Laboratories keep frozen samples in square two-inch boxes inside upright freezers. They need an upright freezer rack that holds 16 boxes, four long and four high. The user draws the rack out by the end facing the door, takes any one box without disturbing the others, and can carry the full rack level to a bench with both hands. Either end may face the door.

The rack slides on a flat freezer shelf between others like it. Frost may freeze it down or hold a box in place, and the user wears gloves, which its edges must not tear. Cold air should reach the boxes from more than one side. When released, whatever the user pulls on should return by itself to a position that fits the freezer.

This is a mid-priced product: cost matters, but the rack must last for years. The maker is a light sheet-metal shop. Its brake folds no tighter than an inside radius of one sheet thickness, and a dedicated forming tool must be justified by more than about 7,000 pieces a year.

| Item | Target or limit |
|---|---|
| Volume | 2,000 racks a year |
| Box | 133 x 133 x 52 mm, 5 N full |
| Standard bay for that box | 135 to 140 mm wide and deep, 54 to 57 mm high |
| Play round the box | 2 mm or more in width and in height |
| Freezer space for one rack, all included | 570 long x 145 wide x 230 mm high |
| Empty mass | 4 kg at most |
| Sag under one full box | 0.5 mm at most |
| Pull at either end, frozen down | 150 N, no lasting bend |
| Temperature | -80 °C in use, 121 °C in an empty autoclave |
| Cleaning | water, detergent, 70% ethanol |

The designer's answer:

**What the freezer and the boxes leave over**

Four boxes in line take 532 mm of the 570 mm length. Four in height take 208 mm of 230 mm, and 8 mm of the rest is headroom. Walls and floors must therefore be thin sheet. Three load cases matter:
- A full box on one shelf: 5 N.
- The full rack carried by its ends: 16 x 5 N + 32 N of steel = 112 N.
- A 150 N pull on one end while ice holds the underside.

**1. Boxes leave through the long side.** Four long drawers would also give access to every box. With 20 mm sides, 12 mm runners and a plain 550 x 140 x 225 mm shell, all in 0.6 mm steel, they need about 0.84 m² of sheet. That is 4.0 kg before any ends, latches or handles, so drawers use up the whole mass limit. An open pigeonhole grid needs no moving trays. The price is that the rack must come out far enough to uncover the column wanted.

**2. Uprights run full height, with twelve short shelves between them.** Three full-length shelves with short dividers would put a welded foot on the floor of every row, for boxes to climb. Continuous uprights need feet only in the bottom row. There each foot tab's front end is ground to a 15° ramp.

**3. Stainless steel 304, 0.6 mm for most sheets.** It stands the cleaning agents and the temperature range without a coating. A 136 mm deep shelf, taken as simply supported over about 136 mm, sags 5WL³/384EI = 0.35 mm under 5 N. At 0.5 mm thickness this becomes 0.60 mm, which fails. At 0.8 mm throughout, the rack gains about 0.9 kg and reaches 4.1 kg, which also fails. Only the two end walls are 0.8 mm, since they take the handles.

**4. Shelf flanges guide the boxes.** Each shelf is 136.65 mm wide with two 12 mm flanges turned up. The clear width is 135.45 mm, so a box has 2.45 mm of play. Shelves stand 55 mm apart, which leaves 54.4 mm of height. The lowest opening is 54.3 mm, under the top deck's front hem.

**Keeping an open grid square**

**5. A frame at the rear, not a back sheet.** A closed back in place of the strips would add about 0.5 kg, shut out the air and prevent a finger from pushing out a frosted box. Instead, the decks' rear lips, three 26 mm strips and the end walls' 13 mm stops form a frame. Each strip has two welds side by side on each lip, so it cannot turn there as it could on one. The openings between strips are 111 mm wide.

**6. The frame also stops the boxes.** Each divider's stop turns left, and the strip behind it shows on the right. Every box meets a stop at both rear corners, and all these faces lie within 0.6 mm.

**Sliding on ice**

**7. The bottom deck makes its own runners.** Its front edge is hemmed under, 2.4 mm high in all. At the rear the floor falls at 10° to the same level before it turns up into the lip. Both runners lie along the direction of pull. The hem stays open by 1.2 mm because the brake cannot fold it flat.

**Handles that fit the space**

**8. A folding wire bail at each end.** A fixed loop with 25 mm of finger room and 5 mm of wire makes the rack 580 mm long with only one handle, which is too long. A hand slot in the end wall fails because the end box stands against it. The folded bails stand out 7 mm each and the stops above them 9 mm, for 568 mm overall. The bails are raised to 135° for carrying. Legs of 27 mm would then leave only 18 mm behind the grip, which is tight for thick gloves. Legs of 57 mm leave 18 + 30 x sin 45° = 39 mm, to be tried in such gloves.

**9. Hard-drawn 5 mm wire.** At 150 N each clip carries 75 N, 49.5 mm from the middle. That gives 3,710 N·mm on a section modulus of 12.3 mm³, or 300 MPa. If the wire bears on the clips' outer edges it is 340 MPa. The wire yields at 600 MPa; annealed 304, at 215 MPa, would bend. A 4 mm wire would see 590 MPa or more.

**10. Clips tied into the middle shelf.** Each 1 mm saddle has two welded feet. The upper weld also passes through the middle shelf's flange, and one more weld beside each clip shares the pull. With the pull shared evenly, the foot sees 37.5 N x 7.25 mm / 2 mm³ = 136 MPa.

**11. A stop above each bail leg.** Without one, a straight upward pull would swing the raised bail on and press the fingers toward the wall. Each stop is a 10 mm wide strip of 1 mm steel, welded to the end wall. Its leaf slants down at 45° and meets the leg end-on at 135°. A hand that lifts straight up turns the bail with 56 N x 40 mm = 2,240 N·mm. Each stop, 10.3 mm from the pivot, then takes 109 N, and each clip is pulled outward with 77 N, about as in a 150 N pull. The wall bends with 56 N x 43 mm / 2 = 1,200 N·mm above and below the middle shelf. That is 140 MPa of 215 MPa if 80 mm of its width shares it, and more near the stops, so it is to be tested.

**Making the pieces**

- Decks, end walls and dividers: laser cut, edges brushed, and folded on the brake, inside radius one thickness. At 6,000 a year the dividers do not repay a die.
- Rear strips: laser cut flat, with rounded corners and brushed edges.
- Shelves: 24,000 a year, formed from coil in a progressive die, edges brushed.
- Clips: 8,000 a year, blanked and formed on a multi-slide, then tumbled.
- Bail stops: 8,000 a year, made in the same way.
- Bails: bent on a wire former with one bend radius, 5 mm inside.
- Joints: resistance spot welds through lapped sheet. Weld centres stand about 7 mm from the face of the neighbouring sheet, for a 13 mm electrode.
- Bought parts: none; sheet, coil, strip and wire only.

**Order of assembly**

1. Weld a strip to each divider.
2. Stand the left end wall in the fixture and weld three shelves to it, set on spacer blocks.
3. Add a divider, then three shelves, column by column; close with the right end wall.
4. Weld on the bottom deck and the top deck, tabs first, then lips.
5. Slide two clips onto each bail and weld them to the end walls, then weld a stop above each leg. Clips and stops go last, because they would obstruct the middle shelves' welds.
6. Clean off the heat tint, wash, passivate, gauge every bay and pull both bails.

**Check against the brief**

| Target | Verdict |
|---|---|
| 16 boxes, each free to leave alone | Met at the bench, since each box has its own open bay. In the freezer only the first column is clear well before the rack tips; see the trade-offs |
| Standard bay | Width and depth met at nominal sizes: 135.45 to 136.65 wide, 138.2 to 138.8 mm deep. Height not shown: at least 54.3 (about 54.05 under a loaded shelf) leaves 0.05 mm for all tolerances. These must be added up and the row pitch raised to suit, within the 5 mm of freezer height to spare; every bay is gauged |
| Play of 2 mm | Met at nominal sizes in width: 2.45 mm. In height 2.3 mm under the top hem and about 2.05 mm under a shelf that sags by 0.35 mm, which is not shown to hold until the row pitch is settled |
| Freezer space | Met: 568 x 140 x 225 mm |
| Mass of 4 kg | Met: 3.21 kg |
| Sag of 0.5 mm | Met: 0.35 mm |
| 150 N pull | The bail holds by calculation, at 300 to 340 MPa of 600 MPa. Clips, welds, walls and middle shelf are to be tested; estimate for the shelf 140 MPa of 215 MPa if the pull spreads over its full depth, more near the clips |
| Level carry, full | Stops hold the bails at 135°, with 39 mm behind the grip; to be tested, in thick gloves too; estimated sag 0.2 mm |
| Air from more than one side | Met: open front and rear |
| Handle returns by itself | Falls by its weight from the pulling and the carrying position; to be tested with frost |
| Temperature, cleaning | Suits 304; bleach must be avoided |
| Gloves | Front deck edges hemmed, cut edges brushed or tumbled; to be tested |
| 2,000 a year, mid price | Processes suit the volume; not costed |
| Lasts for years | Not shown: fatigue of the bails, clips, stops, welds and end walls under repeated pulls and carries has to be worked out, then tested |

Trade-offs, which I accept except for the two marked open:
- The bail stops leave only 2 mm of the freezer's length to spare.
- Only friction keeps boxes in. At a coefficient of 0.3 they slide out when the open side tips down by about 17°, and sooner on frost. The instructions say that the rack is carried level from end to end with that side slightly raised, so that the boxes lean on the rear stops. Open: the buyer must be asked whether an instruction is enough; if not, a retainer must be added across the open side.
- An evenly loaded rack tips off the freezer shelf after about 275 mm of travel, so the other hand must go under it. That hand is needed for the box, so the instructions say that any box beyond the first column is taken out at the bench. Open: the buyer has yet to say whether this suits the users; otherwise the drawn-out end needs a support.
- In three columns the bottom box has a foot tab on one side only, and leans by 0.6 to 0.8 mm.
- The open hems hold water and must be blown dry.

design.py (build123d, millimetres) builds the pieces and their assembly, and ends with product, the parts list, where each made piece names the folder of its shop programs. Its other words: bodies: what moves as one, the first standing still; joins: how the copies of a body hold; joints: a tree, each at 0 in the pose drawn; holds_by: the pair that keeps a setting, or hand, or load; stops: copies that meet at the end of a range; order: each copy with the way it comes from, and how far; show: about six seconds of the product at work; carries: the load of its use; yearly: how many are made in a year; spec: the ratings, loads, sizes and flows of such a product.

FILE: design.py
"""Side-access upright freezer rack for 16 two-inch cryoboxes, 4 long and 4 high, in spot-welded stainless sheet."""
from math import radians, tan

from build123d import *


# Body
LENGTH, DEPTH, HEIGHT = 550, 140, 225
COLUMNS, ROWS = 4, 4
THICK = 0.8  # end walls
THIN = 0.6  # decks, dividers, shelves and strips
MID_Z = 113  # middle shelf
CORNER_R = 2  # free corners of all flanges

# Decks. Every bend of decks and uprights has an inside radius of one thickness
DECK_LENGTH = LENGTH - 2 * THICK - 0.4  # clears the ears of the end walls
HEM_WIDTH = 8  # folded under along the front edge
HEM_HEIGHT = 4 * THIN  # open, since the brake folds 304 no tighter than one thickness
DECK_R = 1.5 * THIN  # on the centre line of the sheet
NOSE_Y, DECK_Z = (HEM_HEIGHT - DEPTH) / 2, HEM_HEIGHT - THIN / 2
LIP_HEIGHT = 14  # the rear lips, the strips and the end walls' stops form a frame that keeps the rack square
LIP_Y = (DEPTH - THIN) / 2
HEEL_ANGLE = 10  # the floor falls to the bend of its lip; this heel and the hem are the runners
HEEL_Z = HEM_HEIGHT / 2 - DECK_R * tan(radians(45 + HEEL_ANGLE / 2))
KNEE_Y = LIP_Y - (DECK_Z - HEEL_Z) / tan(radians(HEEL_ANGLE))
FLOOR_PATH = [(KNEE_Y, DECK_Z), (LIP_Y, HEEL_Z), (LIP_Y, HEM_HEIGHT + LIP_HEIGHT - THIN)]
TOP_PATH = [(LIP_Y, DECK_Z), (LIP_Y, HEM_HEIGHT - LIP_HEIGHT)]

# Uprights (end walls and dividers)
UPRIGHT_HEIGHT = HEIGHT - HEM_HEIGHT - THIN
WALL_DEPTH, DIVIDER_DEPTH = DEPTH - THIN, DEPTH - 2 * THIN  # to the lips, and to the strips
TAB_WIDTH = 13  # foot tab, top tab and rear stop
FOOT_FRONT, FOOT_REAR = 2 - DEPTH / 2, 57  # the foot tab lies on the flat of the floor
RAMP_ANGLE, RAMP_GAP = 15, 0.2  # a box rides up the foot tab's front end, which is ground to just short of the web
NECK_Y = HEM_WIDTH + 1 - DEPTH / 2  # the top tab begins behind the open hem
SHOULDER = UPRIGHT_HEIGHT - 2.1  # passes 0.3 under the top hem
EAR_HEIGHT = UPRIGHT_HEIGHT + THIN - SHOULDER  # an ear on each end wall covers the end of the top hem
END_X = (LENGTH - THICK) / 2

# Rear strips. Each spans a divider, so that every box is stopped at both rear corners
STRIP_WIDTH = 2 * TAB_WIDTH
STRIP_LENGTH = UPRIGHT_HEIGHT - 4 * THIN
STRIP_Y, STRIP_Z = LIP_Y - THIN, HEM_HEIGHT + UPRIGHT_HEIGHT / 2

# Shelves, set on spacer blocks for welding. Each forms a cryobox bay (135 to 140 wide and deep, 54 to 57 high): here 135.5 x 138 x 54.4
SHELF_WIDTH = (LENGTH - 2 * THICK - (COLUMNS - 1) * THIN) / COLUMNS
SHELF_DEPTH = 136
SHELF_SETBACK = 1
SHELF_Y = SHELF_SETBACK + (SHELF_DEPTH - DEPTH) / 2
FLANGE_HEIGHT = 12
SHELF_BEND_R = 1  # these bends lie along the grain of the coil
COLUMN_PITCH = SHELF_WIDTH + THIN
ROW_PITCH = 55
SHELF_XS = [(i - (COLUMNS - 1) / 2) * COLUMN_PITCH for i in range(COLUMNS)]
SHELF_ZS = [MID_Z - THIN / 2 + (i - ROWS / 2) * ROW_PITCH for i in range(1, ROWS)]
DIVIDER_XS = [x + COLUMN_PITCH / 2 for x in SHELF_XS[:-1]]

# Dimples that the spot welder's electrodes leave at assembly; not on every face they mark
DIMPLE_D, DIMPLE_DEPTH = 3, 0.1
WELD_OFFSET = 7.5  # from the sheet beside the lap: room for an electrode of 13
FLANGE_WELD_PITCH = 61
TAB_WELD_PITCH, TAB_WELD_Y = 53, -2
TAB_WELD_XS = [x + WELD_OFFSET for x in (-END_X, *DIVIDER_XS)] + [END_X - WELD_OFFSET]
LIP_WELD_XS = TAB_WELD_XS + [x - WELD_OFFSET for x in DIVIDER_XS]  # two on each strip, which make a rigid corner
LIP_WELD_EDGE = 5.5  # from the lip's edge

# Bails, on the centre line of the wire. The right end's bail and clips repeat the left's
WIRE_D = 5
BAIL_WIDTH, BAIL_DROP, BAIL_R = 124, 57, 7.5
PIVOT_LENGTH = 23  # from the leg to the tip
TIP_CHAMFER = 0.5
PIVOT_OFFSET = 3  # from the face of the end wall, on which the wire bears when it is pushed
PIVOT_X = LENGTH / 2 + PIVOT_OFFSET
PIVOT_Z = 110
KNEE_IN = PIVOT_OFFSET - WIRE_D / 2  # a slight knee halfway down each leg rests on the wall
GRIP_OUT = 1.5  # beyond the pivots: a fingertip finds 2 behind the hanging grip

# Clips: their outer edges lie 1 inside the bail's bends, which keeps it from sliding out
CLIP_LENGTH, CLIP_WIDTH = 30, 12
CLIP_THICK = 1
PIVOT_PLAY = 0.5  # takes up the scatter of forming and welding
SADDLE_R = (WIRE_D + PIVOT_PLAY) / 2
SADDLE_SIDE = PIVOT_OFFSET - 2 * CLIP_THICK
CLIP_Y = BAIL_WIDTH / 2 - BAIL_R + 1 - CLIP_WIDTH / 2
CLIP_WELD_PITCH = 21
PULL_WELD_Y = CLIP_Y - 12  # one more weld on the middle shelf's flange beside each clip shares the pull

# Bail stops, of the clips' sheet. A leaf at 45 degrees meets each leg end-on when the bail is raised to 135
STOP_WIDTH, STOP_FOOT = 10, 13
STOP_Y = BAIL_WIDTH / 2 - 0.5  # leaves room for an electrode beside the end wall's rear stop
STOP_REACH = 10.3  # from the pivot, along the leg
STOP_RISE = WIRE_D / 2 - STOP_REACH * KNEE_IN / (BAIL_DROP / 2)  # from the leg's centre line, less the slight lean that the knee gives it
STOP_TIP = (PIVOT_OFFSET + (STOP_REACH - STOP_RISE) / 2**0.5, (STOP_REACH + STOP_RISE) / 2**0.5)  # out from the wall, up from the pivot
STOP_BEND_Z = STOP_TIP[1] + STOP_TIP[0] - CLIP_THICK / 2
STOP_OUT = STOP_TIP[0] + CLIP_THICK / 2 / 2**0.5  # the rack's outermost points


def dimple():
    """Sinks a weld dimple at each current location."""
    Cylinder(DIMPLE_D / 2, 2 * DIMPLE_DEPTH, mode=Mode.SUBTRACT)


def flange(thickness, width, length):
    """A right-angled bend and its leg. It leaves the edge of a sheet along +y, turns to +x, and is centred in z."""
    with BuildPart() as part:
        with BuildSketch():
            with Locations((1.5 * thickness, 0)):
                Circle(2 * thickness)
                Circle(thickness, mode=Mode.SUBTRACT)
                Rectangle(width, width, align=(Align.MAX, Align.MIN), mode=Mode.INTERSECT)
            with Locations((1.5 * thickness, thickness)):
                Rectangle(width - 2 * thickness, thickness, align=Align.MIN)
        extrude(amount=length / 2, both=True)
        fillet(part.edges().filter_by(Axis.Y).group_by(Axis.X)[-1], CORNER_R)
    return part.part


def upright(thickness, depth, tab_side, stop_side):
    """A web on x = 0 with a ramped foot tab, a top tab and a rear stop; a side is +1 for +x and -1 for -x."""
    bend = 2 * thickness
    front, rear, top = -DEPTH / 2, depth - DEPTH / 2 - bend, UPRIGHT_HEIGHT - bend
    foot_edge = Plane((0, (FOOT_FRONT + FOOT_REAR) / 2, bend), x_dir=(tab_side, 0, 0), z_dir=(0, tab_side, 0))
    top_edge = Plane((0, (NECK_Y + rear) / 2, top), x_dir=(tab_side, 0, 0), z_dir=(0, -tab_side, 0))
    rear_edge = Plane((0, rear, UPRIGHT_HEIGHT / 2), x_dir=(stop_side, 0, 0), z_dir=(0, 0, stop_side))
    foot_tab = foot_edge * flange(thickness, TAB_WIDTH, FOOT_REAR - FOOT_FRONT)
    top_tab = top_edge * flange(thickness, TAB_WIDTH, rear - NECK_Y)
    stop = rear_edge * flange(thickness, TAB_WIDTH, top - bend)
    with BuildPart() as part:
        with BuildSketch(Plane.YZ):
            Polygon((front, bend), (rear, bend), (rear, top), (NECK_Y, top), (NECK_Y, SHOULDER), (front, SHOULDER), align=None)
        extrude(amount=thickness / 2, both=True)
        add([foot_tab, top_tab, stop])
        with BuildSketch(Plane.YZ.offset(tab_side * (thickness / 2 + RAMP_GAP))):
            Polygon((FOOT_FRONT, 0), (FOOT_FRONT + bend / tan(radians(RAMP_ANGLE)), bend), (FOOT_FRONT, bend), align=None)
        extrude(amount=tab_side * TAB_WIDTH, mode=Mode.SUBTRACT)
        with Locations((tab_side * WELD_OFFSET, TAB_WELD_Y, thickness)), GridLocations(0, TAB_WELD_PITCH, 1, 3):
            dimple()
    return part.part


def end_wall(inward):
    """An upright with all three flanges turned inward and an ear; the welds of the shelves mark its outer face."""
    wall = upright(THICK, WALL_DEPTH, tab_side=inward, stop_side=inward)
    with BuildPart() as part:
        add(wall)
        with BuildSketch(Plane.YZ) as ear:
            with Locations((-DEPTH / 2, SHOULDER)):
                Rectangle(HEM_WIDTH, EAR_HEIGHT, align=Align.MIN)
            fillet(ear.vertices().group_by(Axis.Y)[-1], CORNER_R)
        extrude(amount=THICK / 2, both=True)
        rows = [z + WELD_OFFSET - HEM_HEIGHT for z in SHELF_ZS]
        with Locations(Plane.YZ.offset(-inward * THICK / 2)):
            with Locations([(SHELF_Y, z) for z in rows]), GridLocations(FLANGE_WELD_PITCH, 0, 3, 1):
                dimple()
            with Locations((-PULL_WELD_Y, rows[1]), (PULL_WELD_Y, rows[1])):
                dimple()
    return part.part


def make_left_wall():
    return end_wall(inward=1)


def make_right_wall():
    return end_wall(inward=-1)


def make_divider():
    return upright(THIN, DIVIDER_DEPTH, tab_side=1, stop_side=-1)


def make_rear_strip():
    """A flat strip, welded to a divider's stop once in each row; it stands centred in the plane y = 0."""
    with BuildPart() as part:
        with BuildSketch(Plane.XZ):
            RectangleRounded(STRIP_WIDTH, STRIP_LENGTH, CORNER_R)
        extrude(amount=THIN / 2, both=True)
        with Locations(Plane.XZ.offset(-THIN / 2)), Locations((-WELD_OFFSET, 0)), GridLocations(0, ROW_PITCH, 1, ROWS):
            dimple()
    return part.part


def deck(path, inward):
    """The hem stands on z = 0, and path is the sheet's centre line on from it as (y, z); the lip points inward, +1 for up."""
    with BuildPart() as part:
        with BuildSketch(Plane.YZ):
            with BuildLine():
                leaf = Line((HEM_WIDTH - DEPTH / 2, THIN / 2), (NOSE_Y, THIN / 2))
                nose = JernArc(leaf @ 1, leaf % 1, DECK_R, -180)
                FilletPolyline(nose @ 1, *path, radius=DECK_R)
            trace(line_width=THIN)
        extrude(amount=DECK_LENGTH / 2, both=True)
        leaf_corners = part.edges().filter_by(Axis.Z).filter_by_position(Axis.Y, -DEPTH / 2, 0).group_by(Axis.Z)[0]
        lip_corners = part.edges().filter_by(Axis.Y).sort_by_distance((0, *path[-1]))[:2]
        fillet(leaf_corners + lip_corners, CORNER_R)
        with Locations([(x, TAB_WELD_Y, DECK_Z - inward * THIN / 2) for x in TAB_WELD_XS]), GridLocations(0, TAB_WELD_PITCH, 1, 3):
            dimple()
        with Locations(Plane.XZ.offset(-DEPTH / 2)), Locations([(x, path[-1][1] - inward * LIP_WELD_EDGE) for x in LIP_WELD_XS]):
            dimple()
    return part.part


def make_deck():
    return deck(FLOOR_PATH, inward=1)


def make_top_deck():
    return deck(TOP_PATH, inward=-1)


def make_shelf():
    """A shallow channel with its flanges up; the underside lies on z = 0."""
    with BuildPart() as part:
        with BuildSketch(Plane.XZ) as section:
            Rectangle(SHELF_WIDTH, FLANGE_HEIGHT, align=(Align.CENTER, Align.MIN))
            fillet(section.vertices().group_by(Axis.Y)[0], SHELF_BEND_R + THIN)
            with Locations((0, THIN)):
                RectangleRounded(SHELF_WIDTH - 2 * THIN, 2 * FLANGE_HEIGHT, SHELF_BEND_R, align=(Align.CENTER, Align.MIN), mode=Mode.SUBTRACT)
        extrude(amount=SHELF_DEPTH / 2, both=True)
        fillet(part.edges().filter_by(Axis.X).group_by(Axis.Z)[-1], CORNER_R)
        insides = [Plane.YZ.offset(side * (SHELF_WIDTH / 2 - THIN)) for side in (-1, 1)]
        with Locations(insides), Locations((0, WELD_OFFSET)), GridLocations(FLANGE_WELD_PITCH, 0, 3, 1):
            dimple()
    return part.part


def make_clip():
    """A plain U saddle that the wall closes, with two feet on z = 0; the wire runs along y."""
    with BuildPart() as part:
        with BuildSketch(Plane.XZ):
            with BuildLine():
                crown = CenterArc((0, PIVOT_OFFSET), SADDLE_R + CLIP_THICK / 2, 90, -90)
                side = PolarLine(crown @ 1, SADDLE_SIDE, -90)
                heel = JernArc(side @ 1, side % 1, 1.5 * CLIP_THICK, 90)
                Line(heel @ 1, (CLIP_LENGTH / 2, CLIP_THICK / 2))
                mirror(about=Plane.YZ)
            trace(line_width=CLIP_THICK)
        extrude(amount=CLIP_WIDTH / 2, both=True)
        ends = part.edges().filter_by(Axis.Z).group_by(Axis.X)
        fillet(ends[0] + ends[-1], CORNER_R)
        with Locations((0, 0, CLIP_THICK)), GridLocations(CLIP_WELD_PITCH, 0, 2, 1):
            dimple()
    return part.part


def make_bail_stop():
    """A foot on the wall, which is the plane x = 0, and a leaf that slants down and outward; the pivot's height is z = 0."""
    with BuildPart() as part:
        with BuildSketch(Plane.XZ):
            with BuildLine():
                FilletPolyline((CLIP_THICK / 2, STOP_BEND_Z + STOP_FOOT), (CLIP_THICK / 2, STOP_BEND_Z), STOP_TIP, radius=1.5 * CLIP_THICK)
            trace(line_width=CLIP_THICK)
        extrude(amount=STOP_WIDTH / 2, both=True)
        ends = part.edges().filter_by(Axis.Y, reverse=True).group_by(Axis.Z)
        fillet(ends[0] + ends[-1], CORNER_R)
        with Locations(Plane.YZ.offset(CLIP_THICK)), Locations((0, STOP_BEND_Z + WELD_OFFSET)):
            dimple()
    return part.part


def make_bail():
    """A wire handle that hangs from its two inturned ends, which lie on the y axis; +x points away from the wall."""
    leg = BAIL_WIDTH / 2
    tip = leg - PIVOT_LENGTH
    half = [(0, tip, 0), (0, leg, 0), (-KNEE_IN, leg, -BAIL_DROP / 2), (GRIP_OUT, leg, -BAIL_DROP)]
    with BuildPart() as part:
        with BuildLine():
            FilletPolyline(*[(x, -y, z) for x, y, z in half], *reversed(half), radius=BAIL_R)
        with BuildSketch(Plane.XZ.offset(tip)):
            Circle(WIRE_D / 2)
        sweep()
        chamfer(part.faces().filter_by(GeomType.PLANE).edges(), TIP_CHAMFER)
    return part.part


if __name__ == "__main__":
    divider, strip, shelf, clip, bail = make_divider(), make_rear_strip(), make_shelf(), make_clip(), make_bail()
    bail_stop = make_bail_stop()
    assembly = Compound(children=[
        Location((0, 0, 0)) * make_deck(),  # Deck-1
        Location((0, 0, HEIGHT - HEM_HEIGHT)) * make_top_deck(),  # Top deck-1
        Location((-END_X, 0, HEM_HEIGHT)) * make_left_wall(),  # Left wall-1
        Location((END_X, 0, HEM_HEIGHT)) * make_right_wall(),  # Right wall-1
        *[Location((x, 0, HEM_HEIGHT)) * divider for x in DIVIDER_XS],  # Divider
        *[Location((x, STRIP_Y, STRIP_Z)) * strip for x in DIVIDER_XS],  # Rear strip
        *[Location((x, SHELF_Y, z)) * shelf for x in SHELF_XS for z in SHELF_ZS],  # Shelf
        *[Location((side * LENGTH / 2, y, PIVOT_Z), (0, side * 90, 0)) * clip for side in (-1, 1) for y in (-CLIP_Y, CLIP_Y)],  # Clip
        *[Location((side * LENGTH / 2, y, PIVOT_Z), (0, 0, 90 - side * 90)) * bail_stop for side in (-1, 1) for y in (-STOP_Y, STOP_Y)],  # Bail stop
        Location((-PIVOT_X, 0, PIVOT_Z), (0, 0, 180)) * bail,  # Bail-1
        Location((PIVOT_X, 0, PIVOT_Z)) * bail,  # Bail-2
    ])

SHEET, WIRE = "stainless steel 304", "stainless steel 304 hard-drawn"  # the wire yields at 600 MPa or more
STEEL = {"material": SHEET, "finish": "stainless steel"}
DIVIDERS, STRIPS = [[f"{name}-{i}" for i in range(1, COLUMNS)] for name in ("Divider", "Rear strip")]
UPRIGHTS = ["Left wall-1", *DIVIDERS, "Right wall-1"]
SHELVES = [[f"Shelf-{column * (ROWS - 1) + row}" for row in range(1, ROWS)] for column in range(COLUMNS)]
SWING = [0, 135]  # the knees meet the end wall below, and the legs meet their stops above
LEFT_GRIP, RIGHT_GRIP = [[side * (PIVOT_X + GRIP_OUT), 0, PIVOT_Z - BAIL_DROP] for side in (-1, 1)]
BOX_NEWTONS = 5  # a full cryobox
BOX_SOURCE = "usual 1 to 3 N for a filled box"
GRAMS = 3210
CARRY_ANGLE = SWING[1]  # the stops hold the bails here, which leaves 39 behind the grip for the fingers
CARRY_NEWTONS = 80  # along the bail at that angle: it bears half of the full rack's 112 N
LIFT_NEWTONS = 16  # half the weight of the empty rack
PULL_NEWTONS = 150  # a hand's full pull on a rack that is frozen down
BAIL_CURVE = [[0, 0.01], [30, 0.13], [60, 0.23], [90, 0.26]]  # the bail's own weight, felt at the grip


def handle_steps(name, bail, clips, stops, side):
    """The clips are slid onto the ends of the bail. They and the stops are welded on last, when the shelves' welds beside them are done."""
    slid_on = [{"put": [clip], "from": [0, way, 0], "travel": PIVOT_LENGTH} for clip, way in zip(clips, (1, -1))]
    from_outside = {"from": [side, 0, 0], "travel": 20}
    return [{"group": name, "steps": [{"put": [bail]}, *slid_on]}, {"put": [f"@{name}"], **from_outside}, {"put": stops, **from_outside}]


POSTS = [f"post {i}" for i in range(1, COLUMNS)]  # a divider with its strip
FROM_RIGHT = {"from": [1, 0, 0], "travel": 30}
product = {
    "name": "Upright freezer rack, 4 x 4, for 2-inch boxes",
    "yearly": 2000,
    "pieces": {
        "Deck": {"folder": "deck", **STEEL},
        "Top deck": {"folder": "top_deck", **STEEL},
        "Left wall": {"folder": "left_wall", **STEEL},
        "Right wall": {"folder": "right_wall", **STEEL},
        "Divider": {"folder": "divider", **STEEL},
        "Rear strip": {"folder": "rear_strip", **STEEL},
        "Shelf": {"folder": "shelf", **STEEL},
        "Clip": {"folder": "clip", **STEEL},
        "Bail stop": {"folder": "bail_stop", **STEEL},
        "Bail": {"folder": "bail", **STEEL, "material": WIRE},
    },
    "bodies": {"rack": ["Deck-1"], "left bail": ["Bail-1"], "right bail": ["Bail-2"]},
    # All are resistance spot welds through lapped sheet.
    "joins": [
        *[[name, wall, "weld"] for i, column in enumerate(SHELVES) for name in column for wall in UPRIGHTS[i:i + 2]],
        *[[name, wall, "weld"] for name in ("Deck-1", "Top deck-1") for wall in UPRIGHTS + STRIPS],
        *[[name, wall, "weld"] for name, wall in zip(STRIPS, DIVIDERS)],
        *[[name, "Left wall-1", "weld"] for name in ("Clip-1", "Clip-2", "Bail stop-1", "Bail stop-2")],
        *[[name, "Right wall-1", "weld"] for name in ("Clip-3", "Clip-4", "Bail stop-3", "Bail stop-4")],
    ],
    "joints": [
        {"name": "left swing", "type": "hinge", "on": "rack", "moves": "left bail", "at": [-PIVOT_X, 0, PIVOT_Z],
         "axis": [0, 1, 0], "range": SWING, "holds_by": "hand"},
        {"name": "right swing", "type": "hinge", "on": "rack", "moves": "right bail", "at": [PIVOT_X, 0, PIVOT_Z],
         "axis": [0, -1, 0], "range": SWING, "holds_by": "hand"},
    ],
    "stops": [
        *[{"joint": "left swing", "at": end, "between": ["Bail-1", name]} for end, name in zip(SWING, ["Left wall-1", "Bail stop-1"])],
        *[{"joint": "right swing", "at": end, "between": ["Bail-2", name]} for end, name in zip(SWING, ["Right wall-1", "Bail stop-3"])],
    ],
    "order": [
        *[{"group": post, "steps": [{"put": [wall]}, {"put": [name], "from": [0, 1, 0], "travel": 20}]} for post, wall, name in zip(POSTS, DIVIDERS, STRIPS)],
        {"put": ["Left wall-1"]},
        *[{"put": names, **FROM_RIGHT} for column, wall in zip(SHELVES, [*[f"@{post}" for post in POSTS], "Right wall-1"]) for names in (column, [wall])],
        {"put": ["Deck-1"], "from": [0, 0, -1], "travel": 20},
        {"put": ["Top deck-1"], "from": [0, 0, 1], "travel": 20},
        *handle_steps("left handle", "Bail-1", ["Clip-1", "Clip-2"], ["Bail stop-1", "Bail stop-2"], -1),
        *handle_steps("right handle", "Bail-2", ["Clip-3", "Clip-4"], ["Bail stop-3", "Bail stop-4"], 1),
    ],
    "show": [
        {"move": {"left swing": 90}, "seconds": 1.5},
        {"move": {"left swing": CARRY_ANGLE, "right swing": CARRY_ANGLE}, "seconds": 2},
        {"move": {"left swing": 0, "right swing": 0}, "seconds": 2},
    ],
    "carries": [{"on": [name], "newtons": BOX_NEWTONS} for column in SHELVES for name in column] + [{"on": ["Deck-1"], "newtons": COLUMNS * BOX_NEWTONS}],
    "spec": {
        "size": [LENGTH + 2 * STOP_OUT, DEPTH, HEIGHT],
        "grams": GRAMS,
        "mates": [["Shelf-5", "cryobox bay"], ["Deck-1", "cryobox bay"]],
        "wetted": [],
        "meets": ["water", "ethanol", "autoclave"],
        "range_c": [-80, 121],
        # Under these loads a bail has swung into line with the force; the points are those of the hanging bails
        "loads": [
            {"on": "Bail-1", "newtons": PULL_NEWTONS, "way": [-1, 0, 0], "at": LEFT_GRIP},
            {"on": "Bail-2", "newtons": CARRY_NEWTONS, "way": [1, 0, 1], "at": RIGHT_GRIP},
        ],
        "acts": [
            {"act": "raise bail", "joint": "left swing", "from": 0, "to": 90, "grip": "Bail-1", "at": LEFT_GRIP,
             "hold": "Deck-1", "by": [["Bail-1", "Clip-1"], ["Bail-1", "Clip-2"]], "curve": BAIL_CURVE, "source": "worked"},
            {"act": "pull full rack from freezer", "mate": "freezer shelf", "from": 0, "to": LENGTH, "grip": "Bail-1", "at": LEFT_GRIP,
             "by": ["runners rubbing on the freezer shelf", "ice"], "curve": [[0, 0], [1, 50], [5, 35], [LENGTH, 35]], "source": "worked"},
            {"act": "raise far bail", "joint": "right swing", "from": 0, "to": 90, "grip": "Bail-2", "at": RIGHT_GRIP,
             "hold": "Deck-1", "by": [["Bail-2", "Clip-3"], ["Bail-2", "Clip-4"]], "curve": BAIL_CURVE, "source": "worked"},
            # The rack is carried level by both bails, half the weight on each
            {"act": "lift", "mate": "bench", "from": 0, "to": 100, "grip": "Bail-1", "at": LEFT_GRIP, "hold": "Bail-2",
             "by": ["half the weight of the empty rack"], "curve": [[0, 0], [1, LIFT_NEWTONS], [100, LIFT_NEWTONS]], "source": "worked"},
            # A filled box of 5 N slides at a friction of 0.3; an empty one needs a fraction of these forces.
            {"act": "box out", "mate": "cryobox", "from": 0, "to": DEPTH, "hold": "Deck-1",
             "by": ["full box rubbing on its shelf", "ice"], "curve": [[0, 0], [1, 2.5], [5, 1.5], [DEPTH, 1.5]], "source": BOX_SOURCE},
            {"act": "box in", "mate": "cryobox", "from": DEPTH, "to": 0, "hold": "Deck-1",
             "by": ["full box rubbing on its shelf", "rear stops"], "curve": [[DEPTH, 1.5], [1, 1.5], [0, 3]], "source": BOX_SOURCE},
            {"act": "push full rack home", "mate": "freezer shelf", "from": LENGTH, "to": 0, "grip": "Left wall-1", "at": [-LENGTH / 2, 0, SHELF_ZS[-1]],
             "by": ["runners rubbing on the freezer shelf"], "curve": [[LENGTH, 35], [0, 35]], "source": "worked"},
            {"act": "drop bail", "joint": "left swing", "from": 90, "to": 0, "grip": "Bail-1", "at": LEFT_GRIP,
             "hold": "Deck-1", "by": [["Bail-1", "Clip-1"], ["Bail-1", "Clip-2"]],
             "curve": [[angle, -newtons] for angle, newtons in reversed(BAIL_CURVE)], "source": "worked"},
        ],
    },
}
